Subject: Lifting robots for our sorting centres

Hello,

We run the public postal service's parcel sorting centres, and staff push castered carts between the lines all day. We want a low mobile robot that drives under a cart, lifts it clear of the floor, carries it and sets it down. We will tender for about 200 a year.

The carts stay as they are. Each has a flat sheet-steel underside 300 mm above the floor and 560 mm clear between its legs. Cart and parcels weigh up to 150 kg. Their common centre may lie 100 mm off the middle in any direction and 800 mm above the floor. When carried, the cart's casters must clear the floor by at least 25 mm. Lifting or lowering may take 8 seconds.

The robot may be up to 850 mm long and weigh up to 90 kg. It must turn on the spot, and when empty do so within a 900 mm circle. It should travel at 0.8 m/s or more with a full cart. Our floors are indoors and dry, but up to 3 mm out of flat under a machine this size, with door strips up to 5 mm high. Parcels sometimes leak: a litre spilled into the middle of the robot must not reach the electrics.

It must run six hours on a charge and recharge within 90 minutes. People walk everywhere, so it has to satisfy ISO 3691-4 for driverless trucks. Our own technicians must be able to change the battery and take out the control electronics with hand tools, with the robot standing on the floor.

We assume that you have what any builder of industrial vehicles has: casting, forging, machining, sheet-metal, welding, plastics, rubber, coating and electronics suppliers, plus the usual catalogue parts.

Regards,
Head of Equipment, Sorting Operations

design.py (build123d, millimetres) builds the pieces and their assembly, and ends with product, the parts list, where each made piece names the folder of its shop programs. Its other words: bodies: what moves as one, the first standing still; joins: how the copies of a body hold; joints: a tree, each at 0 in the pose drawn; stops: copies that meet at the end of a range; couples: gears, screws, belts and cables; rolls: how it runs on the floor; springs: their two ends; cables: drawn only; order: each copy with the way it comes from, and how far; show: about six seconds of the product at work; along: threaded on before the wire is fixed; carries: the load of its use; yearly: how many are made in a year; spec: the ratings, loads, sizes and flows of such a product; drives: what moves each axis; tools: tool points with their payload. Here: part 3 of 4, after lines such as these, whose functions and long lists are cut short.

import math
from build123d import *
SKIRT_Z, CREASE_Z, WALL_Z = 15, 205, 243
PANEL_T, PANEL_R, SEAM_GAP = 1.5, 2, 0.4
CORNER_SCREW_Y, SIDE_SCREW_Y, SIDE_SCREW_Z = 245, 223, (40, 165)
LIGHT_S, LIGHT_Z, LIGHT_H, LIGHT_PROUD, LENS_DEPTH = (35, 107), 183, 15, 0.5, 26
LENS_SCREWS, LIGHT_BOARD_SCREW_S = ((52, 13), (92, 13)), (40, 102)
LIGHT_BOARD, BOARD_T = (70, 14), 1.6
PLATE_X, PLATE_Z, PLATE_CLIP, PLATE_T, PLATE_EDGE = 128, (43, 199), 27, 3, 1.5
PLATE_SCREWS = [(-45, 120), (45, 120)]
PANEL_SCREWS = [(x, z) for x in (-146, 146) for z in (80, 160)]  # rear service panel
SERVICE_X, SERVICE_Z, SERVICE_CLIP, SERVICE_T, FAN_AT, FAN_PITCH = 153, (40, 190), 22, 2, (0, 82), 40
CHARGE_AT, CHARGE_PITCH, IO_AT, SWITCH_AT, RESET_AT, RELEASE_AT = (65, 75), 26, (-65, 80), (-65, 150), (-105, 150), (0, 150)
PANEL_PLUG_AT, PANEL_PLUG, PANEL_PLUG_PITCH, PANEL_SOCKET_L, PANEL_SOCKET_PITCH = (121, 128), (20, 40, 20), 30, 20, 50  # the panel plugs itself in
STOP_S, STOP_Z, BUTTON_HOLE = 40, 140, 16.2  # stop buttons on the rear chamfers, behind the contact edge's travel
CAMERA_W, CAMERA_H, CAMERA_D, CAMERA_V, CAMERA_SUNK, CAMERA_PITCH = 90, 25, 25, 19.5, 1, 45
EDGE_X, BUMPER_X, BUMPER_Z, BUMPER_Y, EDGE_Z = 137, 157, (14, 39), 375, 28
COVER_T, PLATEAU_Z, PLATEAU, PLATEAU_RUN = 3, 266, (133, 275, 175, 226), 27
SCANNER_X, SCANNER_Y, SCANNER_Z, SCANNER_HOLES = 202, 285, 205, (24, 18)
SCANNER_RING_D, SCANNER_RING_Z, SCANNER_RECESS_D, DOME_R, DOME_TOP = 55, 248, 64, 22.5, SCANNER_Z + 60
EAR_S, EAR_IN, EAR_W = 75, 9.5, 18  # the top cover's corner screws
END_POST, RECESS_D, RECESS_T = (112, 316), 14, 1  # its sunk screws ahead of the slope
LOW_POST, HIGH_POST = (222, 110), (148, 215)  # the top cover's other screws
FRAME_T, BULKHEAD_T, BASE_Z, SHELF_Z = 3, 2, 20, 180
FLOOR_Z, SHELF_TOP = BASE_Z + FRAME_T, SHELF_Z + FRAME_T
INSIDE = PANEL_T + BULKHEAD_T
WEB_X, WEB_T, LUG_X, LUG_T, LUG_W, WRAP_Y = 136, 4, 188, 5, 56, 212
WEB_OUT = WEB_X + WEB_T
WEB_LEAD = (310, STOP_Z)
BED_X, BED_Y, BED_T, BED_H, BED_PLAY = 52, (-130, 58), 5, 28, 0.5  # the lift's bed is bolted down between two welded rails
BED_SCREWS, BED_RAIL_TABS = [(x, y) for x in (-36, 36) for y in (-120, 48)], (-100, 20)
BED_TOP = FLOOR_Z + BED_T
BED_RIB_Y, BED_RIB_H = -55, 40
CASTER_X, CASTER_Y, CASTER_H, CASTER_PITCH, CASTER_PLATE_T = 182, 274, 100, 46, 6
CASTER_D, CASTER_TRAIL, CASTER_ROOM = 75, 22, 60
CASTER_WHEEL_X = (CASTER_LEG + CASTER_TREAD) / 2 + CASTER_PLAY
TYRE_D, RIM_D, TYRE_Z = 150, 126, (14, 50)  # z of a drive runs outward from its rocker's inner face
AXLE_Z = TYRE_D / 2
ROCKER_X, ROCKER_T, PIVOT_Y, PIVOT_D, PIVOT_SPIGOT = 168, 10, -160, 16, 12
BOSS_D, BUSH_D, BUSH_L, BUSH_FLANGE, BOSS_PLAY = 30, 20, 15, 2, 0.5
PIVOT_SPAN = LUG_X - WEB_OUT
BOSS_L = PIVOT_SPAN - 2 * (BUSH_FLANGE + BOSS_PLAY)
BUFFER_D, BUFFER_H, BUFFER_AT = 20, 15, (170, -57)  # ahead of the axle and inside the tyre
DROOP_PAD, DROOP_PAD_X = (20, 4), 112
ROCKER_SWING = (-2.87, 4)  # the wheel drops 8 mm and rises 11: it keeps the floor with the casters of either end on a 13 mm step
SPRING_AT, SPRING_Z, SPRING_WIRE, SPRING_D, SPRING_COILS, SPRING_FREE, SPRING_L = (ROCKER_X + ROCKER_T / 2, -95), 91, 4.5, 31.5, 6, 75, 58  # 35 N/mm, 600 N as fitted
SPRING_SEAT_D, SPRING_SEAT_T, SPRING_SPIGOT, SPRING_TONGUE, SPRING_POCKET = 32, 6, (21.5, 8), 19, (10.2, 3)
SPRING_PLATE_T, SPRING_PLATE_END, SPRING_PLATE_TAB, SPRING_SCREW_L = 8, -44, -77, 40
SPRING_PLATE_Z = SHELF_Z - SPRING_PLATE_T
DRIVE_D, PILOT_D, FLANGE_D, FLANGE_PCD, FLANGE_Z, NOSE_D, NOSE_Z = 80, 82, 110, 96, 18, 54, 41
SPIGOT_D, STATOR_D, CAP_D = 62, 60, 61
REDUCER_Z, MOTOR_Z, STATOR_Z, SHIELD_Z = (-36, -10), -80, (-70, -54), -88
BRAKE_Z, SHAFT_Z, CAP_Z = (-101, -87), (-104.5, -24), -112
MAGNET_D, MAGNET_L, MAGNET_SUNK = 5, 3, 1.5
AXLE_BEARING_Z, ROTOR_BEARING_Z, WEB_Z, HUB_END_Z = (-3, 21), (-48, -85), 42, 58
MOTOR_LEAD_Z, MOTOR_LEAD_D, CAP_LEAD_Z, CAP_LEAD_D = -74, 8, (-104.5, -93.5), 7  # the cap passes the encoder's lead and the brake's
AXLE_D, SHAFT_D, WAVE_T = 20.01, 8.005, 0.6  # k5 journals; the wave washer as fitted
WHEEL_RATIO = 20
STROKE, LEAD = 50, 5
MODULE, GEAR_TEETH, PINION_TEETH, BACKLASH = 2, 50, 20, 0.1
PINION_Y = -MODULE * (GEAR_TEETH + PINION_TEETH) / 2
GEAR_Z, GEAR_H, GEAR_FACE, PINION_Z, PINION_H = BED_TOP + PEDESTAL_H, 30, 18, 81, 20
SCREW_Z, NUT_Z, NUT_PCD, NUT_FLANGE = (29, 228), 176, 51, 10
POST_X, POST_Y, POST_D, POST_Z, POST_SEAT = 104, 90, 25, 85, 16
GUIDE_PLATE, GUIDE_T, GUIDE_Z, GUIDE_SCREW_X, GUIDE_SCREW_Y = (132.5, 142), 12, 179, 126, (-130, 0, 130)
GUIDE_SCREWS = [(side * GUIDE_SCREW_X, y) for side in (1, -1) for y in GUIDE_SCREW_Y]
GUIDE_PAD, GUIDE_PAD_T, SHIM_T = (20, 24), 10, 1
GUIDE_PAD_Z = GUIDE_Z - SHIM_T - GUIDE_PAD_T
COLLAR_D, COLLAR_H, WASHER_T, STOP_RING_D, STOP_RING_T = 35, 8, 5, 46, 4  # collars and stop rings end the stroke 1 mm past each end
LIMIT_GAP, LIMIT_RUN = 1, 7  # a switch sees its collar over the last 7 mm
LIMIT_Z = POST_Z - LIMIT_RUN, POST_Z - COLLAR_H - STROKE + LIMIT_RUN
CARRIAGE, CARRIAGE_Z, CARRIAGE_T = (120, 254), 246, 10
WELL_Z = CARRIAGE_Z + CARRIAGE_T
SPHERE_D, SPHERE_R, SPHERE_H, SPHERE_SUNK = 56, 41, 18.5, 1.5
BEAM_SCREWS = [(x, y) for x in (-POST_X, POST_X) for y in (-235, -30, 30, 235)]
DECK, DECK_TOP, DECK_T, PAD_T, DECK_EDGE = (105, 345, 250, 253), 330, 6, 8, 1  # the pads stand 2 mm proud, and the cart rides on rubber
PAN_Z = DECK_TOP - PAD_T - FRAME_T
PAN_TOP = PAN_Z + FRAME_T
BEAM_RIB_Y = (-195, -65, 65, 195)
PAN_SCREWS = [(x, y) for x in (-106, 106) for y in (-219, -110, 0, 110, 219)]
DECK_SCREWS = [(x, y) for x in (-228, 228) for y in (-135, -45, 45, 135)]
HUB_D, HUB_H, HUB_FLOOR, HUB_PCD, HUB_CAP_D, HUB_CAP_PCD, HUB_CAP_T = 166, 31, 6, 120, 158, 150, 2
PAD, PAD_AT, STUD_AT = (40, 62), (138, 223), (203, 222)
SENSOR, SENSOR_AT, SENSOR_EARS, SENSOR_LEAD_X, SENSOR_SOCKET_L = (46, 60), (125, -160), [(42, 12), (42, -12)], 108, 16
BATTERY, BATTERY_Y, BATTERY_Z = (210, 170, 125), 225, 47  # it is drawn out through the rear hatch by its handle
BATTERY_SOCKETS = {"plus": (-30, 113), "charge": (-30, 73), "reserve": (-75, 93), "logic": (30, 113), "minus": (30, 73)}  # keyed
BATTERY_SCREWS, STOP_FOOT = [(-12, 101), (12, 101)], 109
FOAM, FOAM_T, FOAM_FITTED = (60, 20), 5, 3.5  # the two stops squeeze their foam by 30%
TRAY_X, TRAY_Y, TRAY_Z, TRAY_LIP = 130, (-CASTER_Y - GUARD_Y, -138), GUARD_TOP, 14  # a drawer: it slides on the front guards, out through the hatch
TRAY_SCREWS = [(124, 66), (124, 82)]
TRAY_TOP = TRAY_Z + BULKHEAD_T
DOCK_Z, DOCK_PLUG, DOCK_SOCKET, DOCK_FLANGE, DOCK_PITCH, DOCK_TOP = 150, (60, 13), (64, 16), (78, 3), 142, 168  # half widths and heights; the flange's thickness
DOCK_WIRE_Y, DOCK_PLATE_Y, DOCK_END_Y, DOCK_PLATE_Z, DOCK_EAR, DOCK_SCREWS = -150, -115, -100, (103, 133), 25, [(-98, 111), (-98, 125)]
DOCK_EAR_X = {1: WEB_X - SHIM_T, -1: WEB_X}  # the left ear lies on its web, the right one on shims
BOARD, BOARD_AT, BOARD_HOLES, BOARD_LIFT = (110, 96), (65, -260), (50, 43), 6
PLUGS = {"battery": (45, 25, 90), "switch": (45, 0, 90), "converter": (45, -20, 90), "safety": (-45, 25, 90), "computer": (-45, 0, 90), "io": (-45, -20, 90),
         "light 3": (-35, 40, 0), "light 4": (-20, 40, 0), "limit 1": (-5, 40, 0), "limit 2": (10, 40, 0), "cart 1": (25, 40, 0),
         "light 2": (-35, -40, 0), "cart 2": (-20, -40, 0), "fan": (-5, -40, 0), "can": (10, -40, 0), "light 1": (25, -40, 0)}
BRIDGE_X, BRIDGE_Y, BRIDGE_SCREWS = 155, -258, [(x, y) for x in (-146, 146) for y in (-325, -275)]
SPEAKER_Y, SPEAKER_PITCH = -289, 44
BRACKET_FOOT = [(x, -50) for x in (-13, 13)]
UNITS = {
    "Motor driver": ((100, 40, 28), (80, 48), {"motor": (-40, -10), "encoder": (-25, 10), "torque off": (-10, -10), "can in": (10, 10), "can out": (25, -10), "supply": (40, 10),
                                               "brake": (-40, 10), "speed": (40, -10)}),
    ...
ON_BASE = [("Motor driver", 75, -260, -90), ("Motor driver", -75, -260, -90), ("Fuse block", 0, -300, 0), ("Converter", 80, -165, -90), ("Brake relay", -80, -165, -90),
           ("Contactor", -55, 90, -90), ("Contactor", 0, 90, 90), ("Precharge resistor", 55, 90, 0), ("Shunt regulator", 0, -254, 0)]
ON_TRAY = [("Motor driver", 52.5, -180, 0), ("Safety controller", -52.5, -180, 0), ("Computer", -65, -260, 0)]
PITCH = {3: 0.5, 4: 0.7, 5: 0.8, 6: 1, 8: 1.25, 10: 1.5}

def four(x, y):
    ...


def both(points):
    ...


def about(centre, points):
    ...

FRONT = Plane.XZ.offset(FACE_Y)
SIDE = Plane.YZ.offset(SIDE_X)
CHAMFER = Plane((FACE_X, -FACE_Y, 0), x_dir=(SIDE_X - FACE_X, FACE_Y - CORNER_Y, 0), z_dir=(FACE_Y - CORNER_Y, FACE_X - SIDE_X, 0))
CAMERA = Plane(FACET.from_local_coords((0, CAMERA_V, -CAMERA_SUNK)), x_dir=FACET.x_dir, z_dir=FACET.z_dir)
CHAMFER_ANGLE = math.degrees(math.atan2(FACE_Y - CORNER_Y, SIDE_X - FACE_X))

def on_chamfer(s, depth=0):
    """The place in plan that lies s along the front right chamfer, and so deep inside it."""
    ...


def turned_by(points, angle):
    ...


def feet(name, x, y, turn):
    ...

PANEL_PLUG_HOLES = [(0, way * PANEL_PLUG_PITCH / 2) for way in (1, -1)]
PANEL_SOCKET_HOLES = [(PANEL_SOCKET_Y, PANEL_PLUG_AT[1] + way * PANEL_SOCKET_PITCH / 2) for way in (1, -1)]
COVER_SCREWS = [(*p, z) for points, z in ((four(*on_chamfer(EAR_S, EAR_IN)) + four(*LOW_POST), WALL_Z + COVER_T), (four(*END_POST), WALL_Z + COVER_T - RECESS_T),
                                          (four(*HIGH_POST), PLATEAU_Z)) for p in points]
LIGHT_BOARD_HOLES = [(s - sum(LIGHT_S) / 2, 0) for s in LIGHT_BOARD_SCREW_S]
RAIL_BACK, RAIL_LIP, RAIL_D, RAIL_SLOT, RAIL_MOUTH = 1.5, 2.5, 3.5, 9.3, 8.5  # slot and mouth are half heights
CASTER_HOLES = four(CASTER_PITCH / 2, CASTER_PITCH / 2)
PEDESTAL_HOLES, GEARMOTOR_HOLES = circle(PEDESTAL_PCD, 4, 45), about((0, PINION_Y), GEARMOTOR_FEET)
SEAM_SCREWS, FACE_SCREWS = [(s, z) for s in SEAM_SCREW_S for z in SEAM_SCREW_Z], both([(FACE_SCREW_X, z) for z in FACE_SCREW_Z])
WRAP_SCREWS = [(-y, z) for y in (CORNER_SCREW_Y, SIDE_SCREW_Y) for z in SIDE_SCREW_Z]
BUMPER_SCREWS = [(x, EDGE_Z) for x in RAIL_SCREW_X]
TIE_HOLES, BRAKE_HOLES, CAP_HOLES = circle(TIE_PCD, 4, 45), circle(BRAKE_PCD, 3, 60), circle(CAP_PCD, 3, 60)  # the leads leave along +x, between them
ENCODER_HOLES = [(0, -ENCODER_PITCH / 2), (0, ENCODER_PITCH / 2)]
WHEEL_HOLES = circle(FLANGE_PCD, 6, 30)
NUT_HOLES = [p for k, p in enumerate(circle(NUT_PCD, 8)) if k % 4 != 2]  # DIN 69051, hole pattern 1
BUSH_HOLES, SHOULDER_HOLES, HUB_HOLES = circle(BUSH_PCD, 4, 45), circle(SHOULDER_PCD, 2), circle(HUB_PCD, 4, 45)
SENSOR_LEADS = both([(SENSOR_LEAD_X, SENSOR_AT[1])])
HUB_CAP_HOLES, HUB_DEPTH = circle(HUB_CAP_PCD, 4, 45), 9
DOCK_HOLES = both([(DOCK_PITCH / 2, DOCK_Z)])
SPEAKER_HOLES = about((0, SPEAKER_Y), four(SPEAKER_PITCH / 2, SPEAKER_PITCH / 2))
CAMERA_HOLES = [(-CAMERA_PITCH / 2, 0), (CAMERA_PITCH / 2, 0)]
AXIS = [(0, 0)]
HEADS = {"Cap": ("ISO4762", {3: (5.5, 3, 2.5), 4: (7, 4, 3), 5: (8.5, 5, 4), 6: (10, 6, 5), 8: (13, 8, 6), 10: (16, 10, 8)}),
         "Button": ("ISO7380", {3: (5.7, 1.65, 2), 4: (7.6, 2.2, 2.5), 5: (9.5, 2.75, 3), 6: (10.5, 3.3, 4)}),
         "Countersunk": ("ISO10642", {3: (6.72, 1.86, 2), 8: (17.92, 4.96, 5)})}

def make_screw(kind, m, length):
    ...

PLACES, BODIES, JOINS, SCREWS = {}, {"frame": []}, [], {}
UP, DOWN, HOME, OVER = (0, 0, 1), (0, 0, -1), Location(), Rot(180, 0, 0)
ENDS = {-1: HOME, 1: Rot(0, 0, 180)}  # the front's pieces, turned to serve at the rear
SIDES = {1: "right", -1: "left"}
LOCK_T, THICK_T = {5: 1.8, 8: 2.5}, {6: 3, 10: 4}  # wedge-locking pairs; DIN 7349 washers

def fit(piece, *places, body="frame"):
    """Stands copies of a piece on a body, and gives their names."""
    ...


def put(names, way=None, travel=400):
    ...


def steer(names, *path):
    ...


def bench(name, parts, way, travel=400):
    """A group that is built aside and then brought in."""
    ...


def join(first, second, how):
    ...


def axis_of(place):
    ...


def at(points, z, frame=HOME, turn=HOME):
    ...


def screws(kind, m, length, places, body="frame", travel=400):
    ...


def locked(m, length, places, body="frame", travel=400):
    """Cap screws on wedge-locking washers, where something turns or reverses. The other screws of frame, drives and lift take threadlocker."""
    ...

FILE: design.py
def clinch(sheet, m, places, away=None, body="frame"):
    """Self-clinching nuts on the far face of a sheet. away: their way out, where no straight one is free."""
    names = fit(f"Clinch nut M{m}", *places, body=body)
    join(sheet, names, "press")
    return steer(names, axis_of(places[0]) * 18, away) if away else put(names, axis_of(places[0]), 250)


def across(plane, points, depth, side, end):
    """Places on a plane of the front right corner, mirrored to any corner."""
    flip = lambda v: Vector(side * v.X, -end * v.Y, v.Z)
    return [Plane(flip(plane.from_local_coords((*p, depth))), z_dir=flip(plane.z_dir)).location for p in points]


def caster(name, x, y):
    mount = fit("Caster mount", Pos(x, y, 0))
    fork = fit("Caster fork", Pos(x, y, 0), body=name + " swivel")
    hubs = {f"{name} wheel {k}": (x + side * CASTER_WHEEL_X, y + CASTER_TRAIL, CASTER_D / 2) for k, side in enumerate(SIDES, 1)}
    wheels = [fit("Caster wheel", Pos(*hub), body=body)[0] for body, hub in hubs.items()]
    CASTERS.append((name, x, y, hubs))
    return [steer(mount + fork + wheels, (0, -10, 0), (0, 0, -150)), screws("Cap", 6, 10, at(about((x, y), CASTER_HOLES), CASTER_H - 3, turn=OVER), travel=150)]


def bearing(size, place, outer_body, inner_body):
    return fit(f"Bearing {size} outer ring", place, body=outer_body), fit(f"Bearing {size} inner ring", place, body=inner_body)


def unit(name, x, y, turn, z, screw):
    return [put(fit(name, Pos(x, y, z) * Rot(0, 0, turn)), UP), screws("Cap", 3, screw, at(feet(name, x, y, turn), z + 3))]


BATTERY_AT = Pos(0, BATTERY_Y, BATTERY_Z)


def bulkhead_steps(wall, end):
    face = ENDS[end] * FRONT.location
    parts = [put(wall), clinch(wall, 4, at(FACE_SCREWS + PANEL_SCREWS * (end > 0), -INSIDE, face, OVER)), clinch(wall, 4, at(BUMPER_SCREWS, -INSIDE, face, OVER))]
    for side in SIDES:
        x, y = on_chamfer(EAR_S, EAR_IN)
        parts += [clinch(wall, 4, [place * OVER for place in across(plane, points, -INSIDE, side, end)], (0, 0, 300)) for plane, points in ((CHAMFER, SEAM_SCREWS), (SIDE, WRAP_SCREWS))]
        parts.append(clinch(wall, 3, at([(side * x, -end * y)], WALL_Z - BULKHEAD_T, turn=OVER), (0, -end * 200, 0)))
    return bench(f"bulkhead {end + 2}", parts, (0, end, 0))


def frame_steps():
    base = fit("Base plate", HOME)
    rails = fit("Bed rail", Pos(BED_X - BED_T, 0, FLOOR_Z), Pos(-BED_X, 0, FLOOR_Z))
    webs = fit("Side web", Pos(WEB_X, 0, 0), Pos(-WEB_OUT, 0, 0))
    gussets = fit("Gusset", Pos(WEB_OUT, PIVOT_Y, SHELF_Z), Pos(-LUG_X, PIVOT_Y, SHELF_Z))
    lugs = fit("Pivot lug", Pos(LUG_X, 0, 0), Pos(-LUG_X - LUG_T, 0, 0))
    seats = fit("Spring plate", *[Pos(0, 0, SPRING_PLATE_Z + SPRING_PLATE_T / 2) * turn for turn in (HOME, Rot(0, 180, 0))])
    cross = fit("Cross rib", Pos(0, BED_Y[1], FLOOR_Z))
    ribs = fit("Bed rib", *[Pos(0, BED_RIB_Y, FLOOR_Z) * turn for turn in ENDS.values()])
    shelf = fit("Shelf", HOME)
    walls = fit("Bulkhead", *ENDS.values())
    tray, strap = fit("Battery tray", BATTERY_AT), fit("Battery strap", BATTERY_AT)
    join(base, rails + webs + lugs + walls + cross + ribs + tray + strap, "weld")  # MAG stitch fillets
    join(rails, cross, "weld")
    join(shelf, webs + lugs + gussets + walls, "weld")
    order = [put(base), *bench("battery tray", [put(tray), clinch(tray, 5, at(BATTERY_SCREWS + turned_by(BATTERY_SCREWS, 180), -BULKHEAD_T, BATTERY_AT, OVER))], UP),
             *[put(names, UP) for names in (strap, rails, cross, ribs, webs, gussets, lugs)]]
    for (side, hand), web, gusset, lug, seat, rib, rail in zip(SIDES.items(), webs, gussets, lugs, seats, ribs, rails):
        front, rear = (fit("Wheel guard", Pos(0, end * CASTER_Y, 0) * ENDS[-side]) for end in ENDS)
        plates = fit("Caster plate", *[Pos(side * CASTER_X, end * CASTER_Y, CASTER_H) * ENDS[-side] for end in ENDS])
        pads = fit("Guide pad", *[Pos(0, y, GUIDE_PAD_Z) * ENDS[-side] for y in GUIDE_SCREW_Y])
        join([web], [*cross, rib, *pads, *plates], "weld")
        join([rib], [rail], "weld")
        join([gusset], [web, lug], "weld")
        join([seat], [web, gusset, lug], "weld")
        JOINS.extend([plate, wall, "weld"] for plate, wall in zip(plates, walls))
        join(front + rear, [*base, web], "weld")
        nuts = clinch(front, 4, at([(side * x, z) for x, z in TRAY_SCREWS], -TRAY_Y[0] - BULKHEAD_T, Plane.XZ.location, OVER), (side * 60, 0, 0))
        order += [put(plates, (side, 0, 0), 150), *bench(hand + " guard", [put(front), nuts], UP), put(rear, UP), put(pads, UP), put([seat], UP)]
    droop_pads = fit("Droop pad", *at(both([(DROOP_PAD_X, 0)]), FLOOR_Z, turn=OVER))
    join(base, droop_pads, "glue")  # self-adhesive
    order += [put(shelf, UP), *bulkhead_steps(walls[:1], -1), *bulkhead_steps(walls[1:], 1),
              put(fit("Buffer", *at(both([BUFFER_AT]), SPRING_PLATE_Z)), DOWN), put(droop_pads, UP)]
    for (side, hand), web in zip(SIDES.items(), webs):
        for end, name in ((-1, "front"), (1, "rear")):
            order += caster(f"{name} {hand} caster", side * CASTER_X, end * CASTER_Y)
        grommet = fit("Grommet", Plane((side * WEB_X, *WEB_LEAD), z_dir=(side, 0, 0)).location)
        join(grommet, [web], "snap")
        order.append(steer(grommet, (side * 20, 0, 0), (0, -170, 0), (side * 150, 0, 0)))
    return order


def rocker_steps(side):
    hand, out = SIDES[side], (side, 0, 0)
    body = hand + " rocker"
    pivot = Plane((side * WEB_OUT, PIVOT_Y, AXLE_Z), z_dir=out).location
    gap, level = BUSH_FLANGE + BOSS_PLAY, lambda z: Pos(side * SPRING_AT[0], SPRING_AT[1], z)
    arm = fit("Rocker arm", Pos(ROCKER_X if side > 0 else -ROCKER_X - ROCKER_T, 0, 0), body=body)
    boss = fit("Rocker boss", pivot * Pos(0, 0, gap), body=body)
    bushes = fit("Pivot bush", pivot * Pos(0, 0, gap + BOSS_L), pivot * Pos(0, 0, gap) * OVER, body=body)
    join(arm, boss, "weld")
    join(boss, bushes, "press")
    parts = [put(arm), put(boss, (-side, 0, 0), 80), put(bushes[:1], out, 60), put(bushes[1:], (-side, 0, 0), 60), put(fit("Spring washer", level(SPRING_Z - FRAME_T), body=body), UP, 100),
             put(fit("Wheel spring", level(SPRING_Z)), UP, 100), put(fit("Spring seat", level(SPRING_Z + SPRING_L)), UP, 60)]
    pin = fit("Pivot pin", pivot)
    inside = pivot * Pos(0, 0, -WEB_T) * OVER
    fixing = fit("Pivot washer", inside), screws("Cap", 6, 16, [inside * Pos(0, 0, THICK_T[6])])["put"]
    # The screw is run down once the drive is in, until the wheel bears 285 N on a scale.
    setting = screws("Cap", 10, SPRING_SCREW_L, [level(SPRING_Z + SPRING_L + SPRING_SEAT_T - SPRING_POCKET[1] + SPRING_SCREW_L)])
    return [*bench(body, parts, DOWN, 200), put(pin, out, 150), *[steer(names, (-side * 40, 0, 0), (0, 0, 200)) for names in fixing],
            put(fit("Spring lock nut", level(SHELF_TOP)), UP, 100), setting]


def drive_frame(side):
    """z runs outward along the axle; the leads leave along x, upward."""
    return Plane((side * ROCKER_X, 0, AXLE_Z), x_dir=UP, z_dir=(side, 0, 0)).location


def drive_steps(side):
    hand, here, out, inward = SIDES[side], drive_frame(side), (side, 0, 0), (-side, 0, 0)
    case, wheel, rotor = hand + " rocker", hand + " wheel", hand + " rotor"
    along = lambda z: here * Pos(0, 0, z)
    radial = Vector(UP)
    housing = fit("Axle housing", here, body=case)
    inner, outer = (bearing(6004, along(z), case, wheel) for z in AXLE_BEARING_Z)
    axle = fit("Axle", here, body=wheel)
    seal = fit("Lip seal", along(NOSE_Z - 7), body=case)
    ring, carrier, sun = fit("Reducer ring", here, body=case), fit("Reducer carrier", here, body=wheel), fit("Reducer sun", here, body=rotor)
    motor, stator = fit("Motor housing", here, body=case), fit("Stator", here, body=case)
    front, rear = (bearing(608, along(z), case, rotor) for z in ROTOR_BEARING_Z)
    shaft, magnets = fit("Rotor shaft", here, body=rotor), fit("Rotor", here, body=rotor)
    shield = fit("End shield", here, body=case)
    brake, brake_hub = fit("Brake", here, body=case), fit("Brake hub", here, body=rotor)
    magnet = fit("Encoder magnet", along(SHAFT_Z[0] + MAGNET_SUNK - MAGNET_L), body=rotor)
    cap, grommets = fit("Motor cap", here, body=case), fit("Small grommet", *[here * Pos(CAP_D / 2 - FRAME_T, 0, z) * Rot(0, 90, 0) for z in CAP_LEAD_Z], body=case)
    bush = fit("Lead bush", here * Pos(DRIVE_D / 2, 0, MOTOR_LEAD_Z) * Rot(0, 90, 0), body=case)
    rim, tyre = fit("Wheel", here, body=wheel), fit("Tyre", here, body=wheel)
    for first, second, how in ((housing, inner[0] + outer[0] + seal, "press"), (axle, inner[1] + outer[1], "press"), (axle, carrier, "glue"), (motor, stator, "glue"),
                               (motor, bush, "press"), (shaft, front[1] + rear[1], "press"),
                               (shaft, magnets + magnet + sun + brake_hub, "glue"), (rim, tyre, "overmould"), (cap, grommets, "snap")):
        join(first, second, how)  # the glue is a retaining compound; carrier, sun and brake hub also have a key or flat
    # The rotor is finished on the bench, its bearings pressed on by their inner rings; it slides in and out whole, sun and all.
    rotor_parts = [put(shaft), put(magnets, inward, 100), put([*rear[0], *rear[1]], inward, 60), put([*front[0], *front[1]], out, 60), put(sun, out, 40), put(magnet, inward, 40)]
    wheel_parts = [put(rim), {"put": tyre, "in_place": "poured"}]  # the tyre is pressed and cured on its wheel
    cap_parts = [put(cap), *[put([name], radial, 40) for name in grommets], put(fit("Encoder", here, body=case), out, 60), screws("Button", 3, 6, at(ENCODER_HOLES, CAP_Z, here, OVER), case, 60)]
    parts = [put(housing), put([*inner[0], *inner[1]], inward, 60), put(fit("Axle spacer", along(AXLE_BEARING_Z[0] + 12), body=wheel), out, 80), put([*outer[0], *outer[1]], out, 60),
             put(axle, inward, 120), put(fit("Seal sleeve", along(AXLE_BEARING_Z[1] + 12), body=wheel), out, 60), put(seal, out, 60),
             put(fit("Wheel key", here, body=wheel), radial, 100), *bench(hand + " tyred wheel", wheel_parts, out, 100),
             put(fit("End washer", along(HUB_END_Z), body=wheel), out, 40), *locked(8, 20, [along(HUB_END_Z + WASHER_T)], wheel, 60),
             steer(fit("Carrier key", here, body=wheel), radial * 6, Vector(inward) * 40), put(ring + carrier, inward, 80),
             *bench(hand + " motor housing", [put(motor), put(stator, inward, 80), put(bush, radial, 40)], inward, 100),
             *bench(hand + " rotor", rotor_parts, inward, 120), put(fit("Wave washer", along(ROTOR_BEARING_Z[1] - WAVE_T), body=case), inward, 60), put(shield, inward, 60),
             screws("Cap", 4, 90, at(TIE_HOLES, SHIELD_Z, here, OVER), case, 150), put(brake + brake_hub, inward, 60),
             screws("Cap", 3, 20, at(BRAKE_HOLES, BRAKE_Z[0], here, OVER), case, 60),
             *bench(hand + " motor cap", cap_parts, inward, 60), screws("Button", 3, 30, at(CAP_HOLES, CAP_Z, here, OVER), case, 60)]
    return [*bench(hand + " drive", parts, out, 250), screws("Cap", 6, 16, at(WHEEL_HOLES, FLANGE_Z, here), case, 150)]


def lift_steps():
    lower, upper = (bearing(7203, Pos(0, 0, GEAR_Z - z), "frame", "lift screw") for z in (34, 12))
    motor_at = Pos(0, PINION_Y, 0)
    case, shaft = fit("Lift gearmotor", motor_at * Pos(0, 0, BED_TOP)), fit("Lift gearmotor shaft", motor_at, body="lift pinion")
    top = PINION_Z + PINION_H
    motor = [put(case + shaft), put(fit("Pinion key", motor_at, body="lift pinion"), (1, 0, 0), 60), put(fit("Lift pinion", motor_at * Pos(0, 0, PINION_Z), body="lift pinion"), UP, 60),
             put(fit("Pinion washer", motor_at * Pos(0, 0, top), body="lift pinion"), UP, 40), *locked(5, 10, [motor_at * Pos(0, 0, top + 1.2)], "lift pinion", 40)]
    screw, nut = fit("Ball screw", HOME, body="lift screw"), fit("Ball nut", Pos(0, 0, NUT_Z), body="deck")
    pedestal = fit("Pedestal", Pos(0, 0, BED_TOP))
    join(pedestal, lower[0] + upper[0], "press")
    seat = [put(pedestal), put([*upper[0], *upper[1]], UP, 40), put(fit("Screw spacer", Pos(0, 0, GEAR_Z - 22), body="lift screw"), DOWN, 60), put([*lower[0], *lower[1]], DOWN, 60)]
    jack = [put(screw + nut), put(fit("Nut sleeve", Pos(0, 0, NUT_Z + NUT_FLANGE), body="deck"), UP, 100), screws("Cap", 6, 25, at(NUT_HOLES, NUT_Z, turn=OVER), "deck", 200),
            put(fit("Gear key", HOME, body="lift screw"), (1, 0, 0), 80), put(fit("Lift gear", Pos(0, 0, GEAR_Z), body="lift screw"), DOWN, 100),
            *bench("pedestal", seat, DOWN, 80), put(fit("Lock nut", Pos(0, 0, GEAR_Z - 39), body="lift screw"), DOWN, 40)]
    drive = [put(fit("Lift bed", Pos(0, 0, FLOOR_Z))), *bench("lift motor", motor, UP), screws("Cap", 5, 12, at(GEARMOTOR_HOLES, BED_TOP + 6)),
             *bench("ball screw", jack, UP), screws("Button", 5, 16, at(PEDESTAL_HOLES, FLOOR_Z, turn=OVER), travel=100)]
    order = [*bench("lift drive", drive, UP), screws("Button", 5, 8, at(BED_SCREWS, BASE_Z, turn=OVER), travel=100),
             *[put(fit(name, Pos(0, 0, CARRIAGE_Z - SPHERE_H), body="deck"), UP, 100) for name in ("Spherical washer", "Conical seat")]]
    limit = lambda x: [Plane((-x, POST_Y, z), z_dir=(-1, 0, 0)).location for z in LIMIT_Z]
    return order + [put(fit("Limit switch", *limit(POST_X + COLLAR_D / 2 + LIMIT_GAP)), (-1, 0, 0), 200), put(fit("Limit switch nut", *limit(WEB_OUT)), (-1, 0, 0), 200),
                    steer(fit("Limit switch nut", *limit(WEB_X - 4)), (30, 0, 0), (0, 0, 250))]  # the two nuts set the gap


BOARD_Z = TRAY_TOP + BOARD_LIFT


def battery_stop_steps(end):
    here = BATTERY_AT * ENDS[-end]
    stop, pad = fit("Battery stop", here), fit("Battery pad", here * Pos(0, BATTERY[1] / 2 + FOAM_FITTED, 17) * Rot(90, 0, 0))
    join(stop, pad, "glue")  # self-adhesive
    return [*bench(f"battery stop {end + 2}", [put(stop), put(pad, (0, -end, 0), 40)], (0, 1, 0) if end > 0 else UP), screws("Cap", 5, 6, at(BATTERY_SCREWS, BULKHEAD_T, here))]


def electric_steps():
    order = [step for spot in ON_BASE for step in unit(*spot, FLOOR_Z, 6)]
    dock = [put(fit("Dock plate", HOME)), put(fit("Drawer socket", HOME), (0, -1, 0), 60),
            screws("Button", 4, 6, at(DOCK_HOLES, DOCK_FLANGE[1] - DOCK_PLATE_Y, Plane.XZ.location), travel=60)]
    from_web = lambda side, points, t: [Plane((side * (WEB_X - t), y, z), z_dir=(-side, 0, 0)).location for y, z in points]
    order += [*bench("dock", dock, UP), put(fit("Dock shim", *from_web(1, DOCK_SCREWS, 0)), UP, 60),
              *[screws("Cap", 4, 8, from_web(side, DOCK_SCREWS, WEB_X - x + FRAME_T), travel=60) for side, x in DOCK_EAR_X.items()],
              steer(fit("Panel socket", ENDS[1] * FRONT.location * Pos(*PANEL_PLUG_AT, 0)), (20, 0, 0), (0, 100, 0)), screws("Button", 3, 6, from_web(-1, PANEL_SOCKET_HOLES, 3), travel=60)]
    return [*order, *battery_stop_steps(-1), put(fit("Battery", BATTERY_AT), (0, 1, 0)), *battery_stop_steps(1)]


def tray_steps():
    board_holes = about(BOARD_AT, four(*BOARD_HOLES))
    tray, posts = fit("Electronics tray", Pos(0, 0, TRAY_Z)), fit("Board standoff", *at(board_holes, TRAY_Z))
    join(tray, posts, "press")
    parts = [put(tray), put(posts, DOWN, 40), clinch(tray, 3, at([p for spot in ON_TRAY for p in feet(*spot)], TRAY_Z, turn=OVER)),
             clinch(tray, 4, at(DOCK_HOLES, BULKHEAD_T - TRAY_Y[1], Plane.XZ.location)), put(fit("Drawer plug", HOME), (0, 1, 0), 60),
             screws("Button", 4, 8, at(DOCK_HOLES, -TRAY_Y[1] - DOCK_FLANGE[1], Plane.XZ.location, OVER), travel=60), *[step for spot in ON_TRAY for step in unit(*spot, TRAY_TOP, 8)],
             put(fit("Control board", Pos(*BOARD_AT, BOARD_Z)), UP, 80), screws("Button", 3, 6, at(board_holes, BOARD_Z + BOARD_T), travel=80)]
    return [*bench("electronics", parts, (0, -1, 0), 260), screws("Cap", 4, 8, at(both(TRAY_SCREWS), BULKHEAD_T - TRAY_Y[0], Plane.XZ.location), travel=80)]


def carriage_steps():
    well, posts = Pos(0, 0, WELL_Z), four(POST_X, POST_Y)
    beams, ends, ribs = (fit(name, *[well * turn for turn in ENDS.values()], body="deck") for name in ("Deck beam", "Well end", "Hub rib"))
    join(beams, ends, "weld")
    for end, rib in zip(ends, ribs):
        join([end], [rib], "weld")
    plate, hub = fit("Carriage", Pos(0, 0, CARRIAGE_Z), body="deck"), fit("Hub", well, body="deck")
    join(plate, beams + ends + hub, "glue")  # flange sealant: it makes the well's floor tight, and the screws carry the load
    parts = [put(beams[:1]), put(ends, UP, 100), put(beams[1:], (-1, 0, 0), 100), put(ribs, UP, 100)]
    for side, beam in zip(SIDES, beams):
        props = fit("Beam rib", *[well * Pos(0, y, 0) * ENDS[-side] for y in BEAM_RIB_Y], body="deck")
        join([beam], props, "weld")
        parts.append(put(props, (side, 0, 0), 60))
    for side, beam in zip(SIDES, beams):
        out, own = (side * 120, 0, 0), lambda points: [p for p in points if p[0] * side > 0]
        grommet = fit("Deck grommet", *at(own(SENSOR_LEADS), WELL_Z), body="deck")
        join([beam], grommet, "snap")
        parts += [steer(grommet, (0, 0, 15), out), clinch([beam], 6, at(own(BEAM_SCREWS), WELL_Z + FRAME_T), out, "deck"),
                  clinch([beam], 5, at(own(PAN_SCREWS), PAN_Z - FRAME_T, turn=OVER), out, "deck")]
    guide = [put(fit("Guide plate", Pos(0, 0, GUIDE_Z))), put(fit("Guide bush", *at(posts, GUIDE_Z)), DOWN, 40),
             screws("Cap", 5, 12, at([p for post in posts for p in about(post, BUSH_HOLES)], GUIDE_Z - 3, turn=OVER), travel=120)]
    parts += [put(plate, DOWN, 60), screws("Button", 6, 20, at(BEAM_SCREWS, CARRIAGE_Z, turn=OVER), "deck", 60),
              put(fit("Shoulder screw", *at(SHOULDER_HOLES, CARRIAGE_Z, turn=OVER), body="deck"), DOWN, 60),
              put(fit("Stop ring", *at(posts, CARRIAGE_Z - STOP_RING_T), body="deck"), DOWN, 40), put(fit("Guide post", *at(posts, POST_Z), body="deck"), DOWN, 60),
              *[put(fit("Post washer", *at([(side * POST_X, y) for y in (POST_Y, -POST_Y)], WELL_Z + FRAME_T), body="deck"), (side, 0, 0), 120) for side in SIDES],
              screws("Cap", 10, 30, at(posts, WELL_Z + FRAME_T + THICK_T[10]), "deck", 120), *bench("guide", guide, DOWN, 170),
              put(fit("Post collar", *at(posts, POST_Z, turn=OVER), body="deck"), DOWN, 40), screws("Countersunk", 8, 20, at(posts, POST_Z - COLLAR_H + 0.04, turn=OVER), "deck", 60)]
    return [put(fit("Guide shim", *at(GUIDE_SCREWS, GUIDE_Z - SHIM_T)), UP), *bench("carriage", parts, UP), screws("Button", 6, 25, at(GUIDE_SCREWS, GUIDE_Z + GUIDE_T)), put(hub, UP, 150),
            screws("Cap", 6, 16, at(HUB_HOLES, HUB_FLOOR, well), "deck", 150), put(fit("Hub cap", well * Pos(0, 0, HUB_H - HUB_CAP_T), body="deck"), UP, 100),
            screws("Button", 3, 8, at(HUB_CAP_HOLES, HUB_H, well), "deck", 100)]


LIGHTS = {(side, end): Pos(0, 0, LIGHT_Z + LIGHT_H / 2) * turn for (side, end), turn in {(1, -1): HOME, (-1, -1): Rot(0, 180, 0), (1, 1): OVER, (-1, 1): ENDS[1]}.items()}
LIGHT_BOARD_AT = CHAMFER.location * Pos(sum(LIGHT_S) / 2, 0, -LENS_DEPTH - BOARD_T)
SCANNERS = {f"{name} {hand}": ENDS[end] * Pos(-side * end * SCANNER_X, -SCANNER_Y, SCANNER_Z) * Rot(0, 0, 180 - side * end * CHAMFER_ANGLE)
            for end, name in ((-1, "front"), (1, "rear")) for side, hand in SIDES.items()}


def sensor_steps():
    order = []
    for k, ((side, end), here) in enumerate(LIGHTS.items()):
        board = here * LIGHT_BOARD_AT
        parts = [put(fit("Light lens", here)), put(fit("Light board", board), -axis_of(board), 60), screws("Button", 3, 8, at(LIGHT_BOARD_HOLES, 0, board, OVER), travel=60)]
        order += [{"group": f"light {k + 1}", "steps": parts}, steer([f"@light {k + 1}"], -axis_of(board) * 25, (0, 0, 200)),
                  screws("Button", 3, 20, at([(side * x, -end * y) for x, y in (on_chamfer(*p) for p in LENS_SCREWS)], LIGHT_Z + LIGHT_H))]
    for name, here in SCANNERS.items():
        foot = here * Pos(0, 0, SHELF_TOP - SCANNER_Z)
        scanner = fit("Scanner", here) + fit("Scanner dome", here * Pos(0, 0, SCANNER_RING_Z - SCANNER_Z))
        parts = [put(fit("Scanner bracket", foot)), put(scanner, UP, 60), screws("Button", 3, 8, at(four(*SCANNER_HOLES), -FRAME_T, here, OVER), travel=60)]
        order += [*bench(name + " scanner", parts, UP), screws("Cap", 3, 6, at(BRACKET_FOOT, FRAME_T, foot))]
    for end, turn in ENDS.items():
        eye = turn * CAMERA.location
        bridge = fit("Camera bridge", turn)
        parts = [put(bridge)]
        if end < 0:
            parts.append(clinch(bridge, 3, at(SPEAKER_HOLES, SHELF_TOP, turn=OVER)))
        parts += [put(fit("Camera", eye) + fit("Camera glass", eye), axis_of(eye), 60), screws("Button", 3, 6, at(CAMERA_HOLES, -CAMERA_D - BULKHEAD_T, eye, OVER), travel=100)]
        order += [*bench(f"camera {end + 2}", parts, UP), screws("Cap", 3, 6, at(BRIDGE_SCREWS, SHELF_TOP + BULKHEAD_T, turn))]
    deck = SHELF_TOP + BULKHEAD_T
    return order + [put(fit("Speaker", Pos(0, SPEAKER_Y, deck)), UP), screws("Button", 3, 6, at(SPEAKER_HOLES, deck + 2))]


def skin_steps():
    order = []
    for end, turn in ENDS.items():
        out, face = (0, end, 0), turn * FRONT.location
        wall = face * Pos(0, 0, -PANEL_T)
        rail, edge, caps = fit("Bumper rail", wall), fit("Contact edge", wall), fit("Bumper cap", *at(both([((EDGE_X + BUMPER_X) / 2, 0)]), 0, wall))
        join(rail, edge, "snap")
        join(rail, caps, "glue")  # cyanoacrylate
        order += [put(rail, out, 60), put(fit("Low head screw", *at(BUMPER_SCREWS, RAIL_BACK, wall)), out, 60), put(edge, out, 60), put(caps, out, 60)]
        if end < 0:
            cover = fit("Front cover", turn)
            order += bench("front cover", [put(cover), clinch(cover, 3, at(PLATE_SCREWS, -PANEL_T, face, OVER))], out, 100)
            plate, antennas = fit("Front plate", face), fit("Antenna", *at(both([(55, 160)]), 0, face))
            join(plate, antennas, "glue")  # self-adhesive
            last = [*bench("front plate", [put(plate), put(antennas, (0, 1, 0), 20)], out, 60), screws("Button", 3, 6, at(PLATE_SCREWS, PLATE_T, face), travel=60)]
        else:
            parts = [put(fit("Rear cover", turn))]
            for side in SIDES:
                seat, = across(CHAMFER, [(STOP_S, STOP_Z)], 0, side, end)
                parts += [put(fit("Stop button", seat), axis_of(seat), 80), put(fit("Stop button nut", seat * Pos(0, 0, -PANEL_T - 8)), -axis_of(seat), 80)]
            order += bench("rear cover", parts, out, 100)
            panel, switch = fit("Service panel", face), fit("Power switch", face * Pos(*SWITCH_AT, SERVICE_T))
            join(panel, switch, "snap")
            parts = [put(panel), put(switch, out, 60), put(fit("Fan", face * Pos(*FAN_AT, 0)), (0, -1, 0), 60), put(fit("Charge socket", face * Pos(*CHARGE_AT, 0)), (0, -1, 0), 60),
                     put(fit("IO socket", face * Pos(*IO_AT, SERVICE_T)), out, 60), put(fit("IO socket nut", face * Pos(*IO_AT, -6)), (0, -1, 0), 60)]
            parts += [put(fit("Panel plug", face * Pos(*PANEL_PLUG_AT, 0)), (0, -1, 0), 60), screws("Button", 3, 8, at(about(PANEL_PLUG_AT, PANEL_PLUG_HOLES), SERVICE_T, face), travel=60)]
            for name, centre in (("Reset button", RESET_AT), ("Brake release switch", RELEASE_AT)):
                parts += [put(fit(name, face * Pos(*centre, SERVICE_T)), out, 60), put(fit("Panel nut", face * Pos(*centre, -8)), (0, -1, 0), 60)]
            for centre, pitch, depth, length in ((FAN_AT, FAN_PITCH, 15, 25), (CHARGE_AT, CHARGE_PITCH, 6, 12)):
                points = about(centre, four(pitch / 2, pitch / 2))
                parts += [screws("Button", 3, length, at(points, SERVICE_T, face), travel=60), put(fit("Lock nut M3", *at(points, -depth, face, OVER)), (0, -1, 0), 60)]
            last = [*bench("service panel", parts, out, 100), screws("Button", 4, 8, at(PANEL_SCREWS, SERVICE_T, face), travel=60)]
        order += [screws("Button", 4, 6, at(FACE_SCREWS, 0, face), travel=60), *last]
        for side in SIDES:
            seam = across(CHAMFER, SEAM_SCREWS, 0, side, end)
            corner = fit("Corner panel A" if side * end < 0 else "Corner panel B", turn)
            order += [steer(corner, (6 * side, 8 * end, 0), (100 * side, 0, 0)), screws("Button", 4, 6, seam, travel=60),
                      put(fit("Low head screw", *across(SIDE, [(-CORNER_SCREW_Y, z) for z in SIDE_SCREW_Z], 0, side, end)), (side, 0, 0), 60)]
    for side in SIDES:
        order += [put(fit("Side panel", ENDS[-side]), (side, 0, 0), 60),
                  put(fit("Low head screw", *across(SIDE, both([(SIDE_SCREW_Y, z) for z in SIDE_SCREW_Z]), 0, side, -1)), (side, 0, 0), 60)]
    return order + [put(fit("Low cover spacer", *at(four(*LOW_POST) + four(*END_POST), SHELF_TOP)), UP), put(fit("High cover spacer", *at(four(*HIGH_POST), SHELF_TOP)), UP),
                    put(fit("Top cover", HOME), UP, 150), screws("Button", 3, 8, [Pos(*p) for p in COVER_SCREWS], travel=150)]

def deck_steps():
    on_pan = lambda piece, points: fit(piece, *at(points, PAN_TOP), body="deck")
    pan, pads = fit("Deck pan", Pos(0, 0, PAN_Z), body="deck"), on_pan("Deck pad", four(*PAD_AT))
    join(pan, pads, "glue")  # contact adhesive
    sensors = fit("Cart sensor", *[Pos(side * SENSOR_AT[0], SENSOR_AT[1], PAN_TOP) * ENDS[-side] for side in SIDES], body="deck")
    join(pan, sensors + [f"{name}-{n}" for name in ("Deck beam", "Well end") for n in (1, 2)], "glue")  # flange sealant, also under the heads of the pan's screws
    parts = [put(pan), put(on_pan("Deck", AXIS), UP, 40), screws("Button", 4, 8, at(DECK_SCREWS, PAN_Z, turn=OVER), "deck", 40), put(pads, UP, 40),
             put(on_pan("Deck stud", four(*STUD_AT)), UP, 40), screws("Countersunk", 3, 10, at(four(*STUD_AT), PAN_TOP + DECK_T), "deck", 40),
             put(sensors, UP, 40), screws("Button", 3, 5, at(both(about(SENSOR_AT, SENSOR_EARS)), PAN_TOP + 2), "deck", 40)]
    return [*bench("deck", parts, UP, 100), screws("Button", 5, 8, at(PAN_SCREWS, PAN_TOP), "deck", 60)]


CASTERS = []
ORDER = [*frame_steps(), *rocker_steps(1), *rocker_steps(-1), *drive_steps(1), *drive_steps(-1), *lift_steps(), *electric_steps(), *sensor_steps(),
         *carriage_steps(), *tray_steps(), *skin_steps(), *deck_steps()]


def copies(piece, shape):
    return [place * shape for place in PLACES[piece]]


def screw_copies(piece):
    return copies(piece, make_screw(*SCREWS[piece]))


# ================================================================ pieces
WHITE, FRAME_PAINT, DECK_PAINT = "#eef0ef paint", "#3b3f44 paint", "#c9d0cd paint"
CASTER = "twin-wheel swivel caster 75 mm, crowned polyurethane treads of 95 Shore A, 150 kg"
THRUST_BEARING = "angular contact ball bearing 7203 B 2RS, 17 x 40 x 12"
REDUCER = "planetary reducer set 20:1, 15 N m rated, 30 N m peak"
MOTOR = "frameless brushless motor 24 V 150 W, 0.45 N m, 1.15 N m peak"
BRAKE = "spring-applied brake 24 V 5 W, 0.5 N m"
GEARMOTOR = "brushless motor 24 V 100 W with 10:1 worm gear, brake and encoder"
BALL_SCREW = "ball screw 25 x 5 with flanged nut"
SCANNER = "3D safety laser scanner 12 V 6.5 W, Ethernet, with its own protective field, a monitored output and a port to feed, set and report a second one"
DEPTH_CAMERA = "depth camera 5 V 2 W, USB"


def made(name, material, finish):
    return name, {"folder": name.lower().replace(" ", "_"), "material": material, "finish": finish}


def bought(what, finish=None, grams=None, threads=None):
    return {key: value for key, value in dict(bought=what, finish=finish, grams=grams, threads=threads).items() if value}


def thread(d, points, z0, z1, pitch=None, male=False):
    return [{"male": male, "d": d, "pitch": pitch or PITCH[d], "from": [x, y, z0], "to": [x, y, z1]} for x, y in points]


def spacer_threads(m, length):
    return thread(m, AXIS, 0, -5, male=True) + thread(m, AXIS, length, length - 10)


PIECES = dict([
    made("Front cover", "aluminium 5052-H32", WHITE),
    made("Rear cover", "aluminium 5052-H32", WHITE),
    made("Corner panel A", "aluminium 5052-H32", WHITE),
    made("Corner panel B", "aluminium 5052-H32", WHITE),
    made("Side panel", "aluminium 5052-H32", WHITE),
    made("Front plate", "PC", "#484e58 plastic"),
    made("Service panel", "aluminium 5052-H32", "#484e58 paint"),
    made("Top cover", "ABS", "#1d1d20 plastic"),
    made("Light lens", "acrylic", "#8dffe0 plastic"),
    made("Light board", "FR4", "white plastic"),
    made("Bumper rail", "aluminium 6063-T6", "#26282a paint"),
    made("Bumper cap", "rubber EPDM", "#26282a rubber"),
    made("Base plate", "mild steel S235", FRAME_PAINT),
    made("Side web", "mild steel S235", FRAME_PAINT),
    made("Pivot lug", "mild steel S235", FRAME_PAINT),
    made("Gusset", "mild steel S235", FRAME_PAINT),
    made("Bulkhead", "mild steel S235", FRAME_PAINT),
    made("Shelf", "mild steel S235", FRAME_PAINT),
    made("Lift bed", "mild steel S235", "zinc steel"),
    made("Cross rib", "mild steel S235", FRAME_PAINT),
    made("Bed rib", "mild steel S235", FRAME_PAINT),
    made("Battery tray", "mild steel S235", FRAME_PAINT),
    made("Battery strap", "mild steel S235", FRAME_PAINT),
    made("Caster plate", "mild steel S235", FRAME_PAINT),
    made("Rocker arm", "mild steel S235", FRAME_PAINT),
    made("Spring plate", "mild steel S235", FRAME_PAINT),
    made("Rocker boss", "mild steel S235", FRAME_PAINT),
    made("Pivot pin", "steel C45", "steel"),
    made("Axle housing", "aluminium 6061-T6", "aluminium"),
    made("Axle", "steel C45", "steel"),
    made("Axle spacer", "steel C45", "steel"),
    made("Seal sleeve", "stainless steel 303", "stainless steel"),
    made("Motor housing", "aluminium 6061-T6", "aluminium"),
    made("End shield", "aluminium 6061-T6", "aluminium"),
    made("Rotor shaft", "steel C45", "steel"),
    made("Motor cap", "aluminium 6061-T6", "aluminium"),
    made("Wheel", "aluminium 6061-T6", "aluminium"),
    made("Tyre", "rubber NBR", "#55585c rubber"),
    made("End washer", "stainless steel 430", "stainless steel"),
    made("Pedestal", "aluminium 6061-T6", "aluminium"),
    made("Screw spacer", "steel C45", "steel"),
    made("Lift gear", "alloy steel 42CrMo4", "blackened steel"),
    made("Lift pinion", "alloy steel 42CrMo4", "blackened steel"),
    made("Nut sleeve", "aluminium 6061-T6", "aluminium"),
    made("Guide post", "hardened shaft steel", "steel"),
    made("Post collar", "free-cutting steel 11SMnPb30", "zinc steel"),
    made("Stop ring", "steel C45", "blackened steel"),
    made("Guide plate", "aluminium 6061-T6", "aluminium"),
    made("Carriage", "aluminium 6061-T6", "#98989c paint"),
    made("Deck beam", "mild steel S235", DECK_PAINT),
    made("Well end", "mild steel S235", DECK_PAINT),
    made("Hub rib", "mild steel S235", DECK_PAINT),
    made("Hub", "aluminium 6061-T6", "#d4d5d8 paint"),
    made("Hub cap", "aluminium 5052-H32", "#33343a paint"),
    made("Deck pan", "structural steel S355", "#4c4b50 paint"),
    made("Deck", "aluminium 6061-T6", DECK_PAINT),
    made("Deck pad", "rubber NBR", "#8b8f94 rubber"),
    made("Deck stud", "aluminium 6061-T6", "aluminium"),
    made("Battery stop", "galvanised steel DX51D", "zinc steel"),
    made("Electronics tray", "galvanised steel DX51D", "zinc steel"),
    made("Camera bridge", "galvanised steel DX51D", "zinc steel"),
    made("Scanner bracket", "galvanised steel DX51D", "zinc steel"),
    made("Battery pad", "foam", "black rubber"),
    made("Control board", "FR4", "green plastic"),
    made("Wheel guard", "mild steel S235", FRAME_PAINT),
    made("Guide pad", "mild steel S235", FRAME_PAINT),
    made("Beam rib", "mild steel S235", DECK_PAINT),
    made("Bed rail", "mild steel S235", FRAME_PAINT),
    made("Dock plate", "galvanised steel DX51D", "zinc steel"),
    made("Wheel spring", "spring steel", "blackened steel"),
    made("Spring washer", "mild steel S235", "zinc steel"),
    made("Spring seat", "free-cutting steel 11SMnPb30", "zinc steel"),
]) | {
    "Buffer": bought("rubber buffer 20 x 15 with M6 stud, 200 N/mm", "black rubber", 13, thread(6, AXIS, 0, 8, male=True)),
    "Droop pad": bought("FOOT 20x4"),
    "Spring lock nut": bought("ISO4035 M10"),
    "Guide shim": bought("peelable shim washer 6.4 x 15 x 1, in layers of 0.05", "stainless steel", 1),
    "Dock shim": bought("peelable shim washer 4.3 x 9 x 1, in layers of 0.05", "stainless steel", 0.4),
    "Drawer plug": bought("keyed drawer connector, plug half with guide pins: power contacts of 25 A, signal contacts and screened pairs", "grey plastic", 130),
    "Drawer socket": bought("keyed drawer connector, floating socket half with hood", "black plastic", 180),
    "Panel plug": bought("keyed blind-mate plug, two poles of 40 A and twenty of 5 A", "grey plastic", 30, thread(3, PANEL_PLUG_HOLES, 0, -7)),
    "Panel socket": bought("keyed blind-mate socket, floating, two poles of 40 A and twenty of 5 A", "black plastic", 35),
    "Shunt regulator": bought("shunt regulator with brake resistor, fed by the rail, clamps at 30 V, 300 W for 2 s", "aluminium", 90),
    "Grommet": bought("rubber grommet for a 16 mm hole", "black rubber", 2),
    "Small grommet": bought("rubber grommet for a 7 mm hole", "black rubber", 0.3),
    "Deck grommet": bought("rubber grommet for a 14 mm hole, passes an M8 plug", "black rubber", 1),
    "Lead bush": bought("rubber strain-relief bush for an 8 mm hole", "black rubber", 0.4),
    "Clinch nut M3": bought("CLINCH M3"),
    "Clinch nut M4": bought("CLINCH M4"),
    "Clinch nut M5": bought("CLINCH M5"),
    "Clinch nut M6": bought("CLINCH M6"),
    "Lock nut M3": bought("ISO10511 M3"),
    "Lock washer M5": bought("wedge-locking washer pair for M5", "zinc steel", 0.5),
    "Lock washer M8": bought("wedge-locking washer pair for M8", "zinc steel", 1.5),
    "Pivot washer": bought("thick washer DIN 7349 for M6", "zinc steel", 4.5),
    "Post washer": bought("thick washer DIN 7349 for M10", "zinc steel", 13),
    "Spherical washer": bought("spherical washer DIN 6319 C 31, hardened", "blackened steel", 95),
    "Conical seat": bought("conical seat DIN 6319 D 35, hardened", "blackened steel", 120),
    "Shoulder screw": bought("shoulder screw ISO 7379 10 x 80, M8", "blackened steel", 63, thread(8, AXIS, 0, -13, male=True)),
    "Low head screw": bought("ultra-low head socket screw M4 x 6", "stainless steel", 0.8, thread(4, AXIS, 0, -6, male=True)),
    "Wave washer": bought("wave washer for a 608 bearing, 1.5 mm high when free", "steel", 0.2),
    "Caster mount": bought(CASTER, "zinc steel", 130),
    "Caster fork": bought(CASTER, "zinc steel", 190),
    "Caster wheel": bought(CASTER, "#55585c rubber", 100),
    "Pivot bush": bought("flanged bronze bush 16 x 20 x 15", "bronze", 19),
    "Bearing 6004 outer ring": bought("BEARING 6004"),
    "Bearing 6004 inner ring": bought("BEARING 6004"),
    "Bearing 608 outer ring": bought("BEARING 608"),
    "Bearing 608 inner ring": bought("BEARING 608"),
    "Bearing 7203 outer ring": bought(THRUST_BEARING, "steel", 44),
    "Bearing 7203 inner ring": bought(THRUST_BEARING, "steel", 21),
    "Lip seal": bought("rotary shaft seal 28 x 42 x 7 NBR", "black rubber", 9),
    "Reducer ring": bought(REDUCER, "blackened steel", 480),
    "Reducer carrier": bought(REDUCER, "steel", 300),
    "Reducer sun": bought(REDUCER, "steel", 6),
    "Stator": bought(MOTOR, "copper", 270),
    "Rotor": bought(MOTOR, "blackened steel", 105),
    "Brake": bought(BRAKE, "blackened steel", 140),
    "Brake hub": bought(BRAKE, "steel", 18),
    "Encoder magnet": bought("MAGNET 5x3"),
    "Encoder": bought("magnetic encoder 5 V, two independent channels of 1024 lines, with commutation tracks", "black plastic", 6, thread(3, ENCODER_HOLES, CAP_Z + 3, CAP_Z + 6.5)),
    "Wheel key": bought("parallel key DIN 6885 A 6 x 6 x 12", "steel", 3),
    "Carrier key": bought("parallel key DIN 6885 A 5 x 5 x 10", "steel", 2),
    "Gear key": bought("parallel key DIN 6885 A 5 x 5 x 20", "steel", 4),
    "Pinion key": bought("parallel key DIN 6885 A 4 x 4 x 14", "steel", 2),
    "Lift gearmotor": bought(GEARMOTOR, "#3a3d42 paint", 1700),
    "Lift gearmotor shaft": bought(GEARMOTOR, "steel", 70, thread(5, AXIS, PINION_Z + PINION_H - 0.5, PINION_Z + PINION_H - 12.5)),
    "Pinion washer": bought("large washer ISO 7093 for M5", "zinc steel", 1.5),
    "Ball screw": bought(BALL_SCREW, "steel", 570, thread(17, AXIS, SCREW_Z[0], SCREW_Z[0] + 8, 1, male=True)),
    "Ball nut": bought(BALL_SCREW, "steel", 400),
    "Lock nut": bought("self-locking bearing nut M17 x 1", "steel", 16, thread(17, AXIS, -1.4, 5, 1)),
    "Guide bush": bought("flanged guide bush 25 x 40 x 105, aluminium body, a steel-backed PTFE liner at each end, friction 0.1", "aluminium", 270),
    "Limit switch": bought("inductive proximity switch M8 x 1, flush, 2 mm, 24 V PNP", "stainless steel", 12, thread(8, AXIS, 0, 30, 1, male=True)),
    "Limit switch nut": bought("ISO4035 M8x1"),
    "Motor driver": bought("brushless motor driver 24 V, 10 A, 20 A peak, CAN, two-channel safe torque off, brake output, encoder pass-through", "#2f3338 paint", 180),
    "Computer": bought("navigation computer 12 V 25 W with radio and inertial sensor", "#2f3338 paint", 550),
    "Safety controller": bought("two-channel safety controller 24 V 3 W, with speed and contactor monitoring, a self-resetting field stop and a latched emergency stop", "yellow plastic", 160),
    "Brake relay": bought("force-guided brake relay module 24 V 2 A, with a release input", "yellow plastic", 130),
    "Precharge resistor": bought("aluminium-housed resistor 22 ohm 50 W", "aluminium", 35),
    "Converter": bought("DC converter 24 V to 12 V 100 W", "aluminium", 150),
    "Contactor": bought("DC contactor 60 A, coil 24 V 2 W, with mirror contact", "black plastic", 190),
    "Fuse block": bought("fuse block 32 V with return bar and blade fuses of 20, 20 and 10 A", "black plastic", 90),
    "Battery": bought("LiFePO4 battery 25.6 V 30 Ah with protection board, thermistor, 60 A main fuse, 7.5 A logic fuse, 2 A reserve outlet, switched charge port and handle", "#27466e plastic", 7200),
    "Low cover spacer": bought("hexagon spacer M3 x 60, male and female", "brass", 12, spacer_threads(3, WALL_Z - SHELF_TOP)),
    "High cover spacer": bought("hexagon spacer M3 x 80, male and female", "brass", 17, spacer_threads(3, PLATEAU_Z - COVER_T - SHELF_TOP)),
    "Board standoff": bought("STANDOFF M3x8"),
    "Scanner": bought(SCANNER, "aluminium", 235, thread(3, four(*SCANNER_HOLES), 0, 6)),
    "Scanner dome": bought(SCANNER, "#10262c plastic", 30),
    "Camera": bought(DEPTH_CAMERA, "aluminium", 65, thread(3, CAMERA_HOLES, -CAMERA_D, 5 - CAMERA_D)),
    "Camera glass": bought(DEPTH_CAMERA, "#141618 plastic", 7),
    "Speaker": bought("loudspeaker 50 mm 8 ohm 2 W", "black plastic", 45),
    "Contact edge": bought("clip-in safety contact edge 274 mm, 8k2 monitored, switches after 1.5 mm, 9.5 mm of overtravel", "#b8242e rubber", 40),
    "Antenna": bought("self-adhesive antenna 2.4 and 5 GHz", "black plastic", 2),
    "Stop button": bought("emergency stop button 16 mm, two NC contacts, 24 V 3 A", "red plastic", 16, thread(16, AXIS, 0, -12, 1, male=True)),
    "Stop button nut": bought("ISO4035 M16x1"),
    "Reset button": bought("flat push button 16 mm, 24 V 1 A", "blue plastic", 14, thread(16, AXIS, 0, -12, 1, male=True)),
    "Brake release switch": bought("key switch 16 mm, two positions, 24 V 2 A", "stainless steel", 24, thread(16, AXIS, 0, -12, 1, male=True)),
    "Panel nut": bought("ISO4035 M16x1"),
    "Power switch": bought("SWITCH rocker"),
    "Fan": bought("fan 50 x 15, 24 V 2 W", "black plastic", 26),
    "Charge socket": bought("keyed charge socket, two poles, 40 A", "black plastic", 35),
    "IO socket": bought("panel socket M12, eight poles", "stainless steel", 15, thread(12, AXIS, 0, -13, 1, male=True)),
    "IO socket nut": bought("ISO4035 M12x1"),
    "Cart sensor": bought("flat inductive cart sensor 24 V PNP, M8 socket", "#9ea2a8 plastic", 45),
} | {name: bought(f"{HEADS[kind][0]} M{m}x{length}", "blackened steel" if m == 3 else "stainless steel" if kind == "Button" else "zinc steel") for name, (kind, m, length) in SCREWS.items()}

# ================================================================ joints
def hinge(name, on, point, axis, **more):
    return {"name": name, "type": "hinge", "on": on, "moves": name, "at": list(point), "axis": list(axis), **more}


JOINTS = [{"name": "lift", "type": "slide", "on": "frame", "moves": "deck", "at": [0, 0, DECK_TOP], "axis": UP, "range": [-STROKE, 0]},
          hinge("lift screw", "frame", (0, 0, GEAR_Z), UP), hinge("lift pinion", "frame", (0, PINION_Y, PINION_Z), UP)]
COUPLES = [{"follows": "lift screw", "drive": "lift", "ratio": -360 / LEAD, "between": ["Ball screw-1", "Ball nut-1"], "unit": True},
           {"follows": "lift pinion", "drive": "lift screw", "ratio": -GEAR_TEETH / PINION_TEETH, "between": ["Lift pinion-1", "Lift gear-1"]}]
# Lift: 0.32 N m through 25:1 and a 5 mm lead would give 6,500 N; its driver limits it to what the frame bears at the stops.
# Wheels: 0.45 N m, 1.15 at peak, through 20:1 at 90%.
DRIVES = [{"joint": "lift", "by": ["Lift gearmotor-1", "Lift gearmotor shaft-1"], "rated": 2500, "peak": 3000, "speed": 10, "brake": True}]
STOPS, SPRINGS = [], []
for n, (side, hand) in enumerate(SIDES.items(), 1):
    rocker = hand + " rocker"  # its spring keeps the wheel on the floor, between a pad and a buffer
    JOINTS += [hinge(rocker, "frame", (side * (WEB_OUT + PIVOT_SPAN / 2), PIVOT_Y, AXLE_Z), (1, 0, 0), range=list(ROCKER_SWING), holds_by="load"),
               hinge(hand + " wheel", rocker, (side * (ROCKER_X + sum(TYRE_Z) / 2), 0, AXLE_Z), (1, 0, 0)),
               hinge(hand + " rotor", rocker, (side * (ROCKER_X + ROTOR_BEARING_Z[0]), 0, AXLE_Z), (1, 0, 0))]
    STOPS += [{"joint": rocker, "at": ROCKER_SWING[0], "between": [f"Motor housing-{n}", f"Droop pad-{n}"]}, {"joint": rocker, "at": ROCKER_SWING[1], "between": [f"Rocker arm-{n}", f"Buffer-{n}"]}]
    SPRINGS.append({"copy": f"Wheel spring-{n}", "from": ["frame", [side * SPRING_AT[0], SPRING_AT[1], SPRING_Z + SPRING_L]], "to": [rocker, [side * SPRING_AT[0], SPRING_AT[1], SPRING_Z]]})
    COUPLES.append({"follows": hand + " rotor", "drive": hand + " wheel", "ratio": WHEEL_RATIO, "between": [f"Reducer sun-{n}", f"Reducer carrier-{n}"], "unit": True})
    DRIVES.append({"joint": hand + " wheel", "by": [f"Stator-{n}", f"Rotor-{n}"], "rated": 8, "peak": 20, "speed": 764, "brake": True})
for name, x, y, hubs in CASTERS:
    JOINTS += [hinge(name + " swivel", "frame", (x, y, CASTER_H - 12), UP), *[hinge(wheel, name + " swivel", hub, (1, 0, 0)) for wheel, hub in hubs.items()]]

# ================================================================ harness
# Battery rail: the pack, 25.6 V, fused at 60 A inside. The charge socket brings it 30 A (4 mm2), and is dead until a charger is sensed.
# Motor rail, 25.6 V, 45 A peak: plus (10 mm2) through contactors K1 and K2 to the fuse block behind the front hatch, minus to its return bar; from there
#   two cores to each driver, 20 A (2.5 mm2) for a wheel and 10 A (1 mm2) for the lift. K1 closes first, and the resistor across K2 charges the drivers
#   with 1.2 A at most; K2 follows after 0.5 s. With the contactors open, a shunt regulator takes what a motor gives back, and holds the rail under 30 V.
#   Each driver has one cable to its motor's phases (1.5 mm2; lift 0.75) and one to its encoder. CAN runs from the control board through all three.
# Logic rail, 25.6 V, 3.6 A: the pack's 7.5 A outlet, the control board's 5 A fuse and the power switch. It feeds the safety controller and the converter,
#   and through a 0.5 A resettable fuse the fan, the four lights, the two limit switches, the two cart sensors and the plant socket.
# 12 V, 5 A: converter to computer, which feeds and reads the scanners (Ethernet), the cameras (USB, 5 V), the speaker and the antennas.
# Field stop: each scanner watches its own field. The front ones have their own leads to the safety controller, as have both channels of each wheel's encoder,
#   and each feeds, sets and reports the rear one on its side. The controller
#   picks the fields by the measured speed and its direction, and mutes them for docking only under 0.05 m/s. A broken field gives a watched ramp of 0.8 m/s2, 0.63 m from 1 m/s;
#   the contactors stay closed, and the robot goes on by itself 2 s after the field is clear. The deck comes down only while the field is clear.
# Emergency stop: both buttons and both contact edges reach the safety controller on two channels, and latch, as does a missed ramp or overspeed.
#   It takes the torque off all three drivers, drops the relay that feeds the wheel brakes (24 V, 0.4 A), then opens the contactors. From 0.05 m/s the laden robot
#   runs 2.5 mm in 50 ms and 1.1 mm on its brakes, within an edge's 9.5 mm. Only the reset button restarts it, if the mirror contacts show that contactors and relay
#   have dropped; computer and control board can read the controller's state, and have no input to it.
# Lift brake (24 V, 0.2 A): only the lift's driver opens it, and only while it holds the load; a trip, a blown fuse or torque off closes it. The deck is always driven down.
# Brake release, for pushing: the key switch feeds the relay's release input from the pack's reserve outlet or, when the pack is flat, with 24 V from the plant socket.
#   It opens the wheel brakes alone, and holds the stop circuit open.
# The drawer and the service panel each plug themselves in as they go home, and no lead of the frame lies in their way out.
# A cable of several cores is drawn as one, without its plugs and the ties that hold it to webs, ribs, shelf and cover spacers
POWER, MOTOR_LEAD, SIGNAL, DATA, SAFETY = "red rubber", "orange rubber", "black rubber", "blue rubber", "yellow rubber"


def sockets(name, x, y, turn, z):
    (_, _, height), _, places = UNITS[name]
    return {key: (*about((x, y), turned_by([place], turn))[0], z + height + 5) for key, place in places.items()}


RIGHT_DRIVER, LEFT_DRIVER, FUSES, CONVERTER, RELAY, K1, K2, RESISTOR, SHUNT = (sockets(*spot, FLOOR_Z) for spot in ON_BASE)
LIFT_DRIVER, SAFETY_UNIT, COMPUTER = (sockets(*spot, TRAY_TOP) for spot in ON_TRAY)
PLUG = {name: (BOARD_AT[0] + x, BOARD_AT[1] + y, BOARD_Z + BOARD_T) for name, (x, y, _) in PLUGS.items()}
PACK = {name: (x + math.copysign(10, x), BATTERY_Y + BATTERY[1] / 2 + 9, BATTERY_Z + z) for name, (x, z) in BATTERY_SOCKETS.items()}
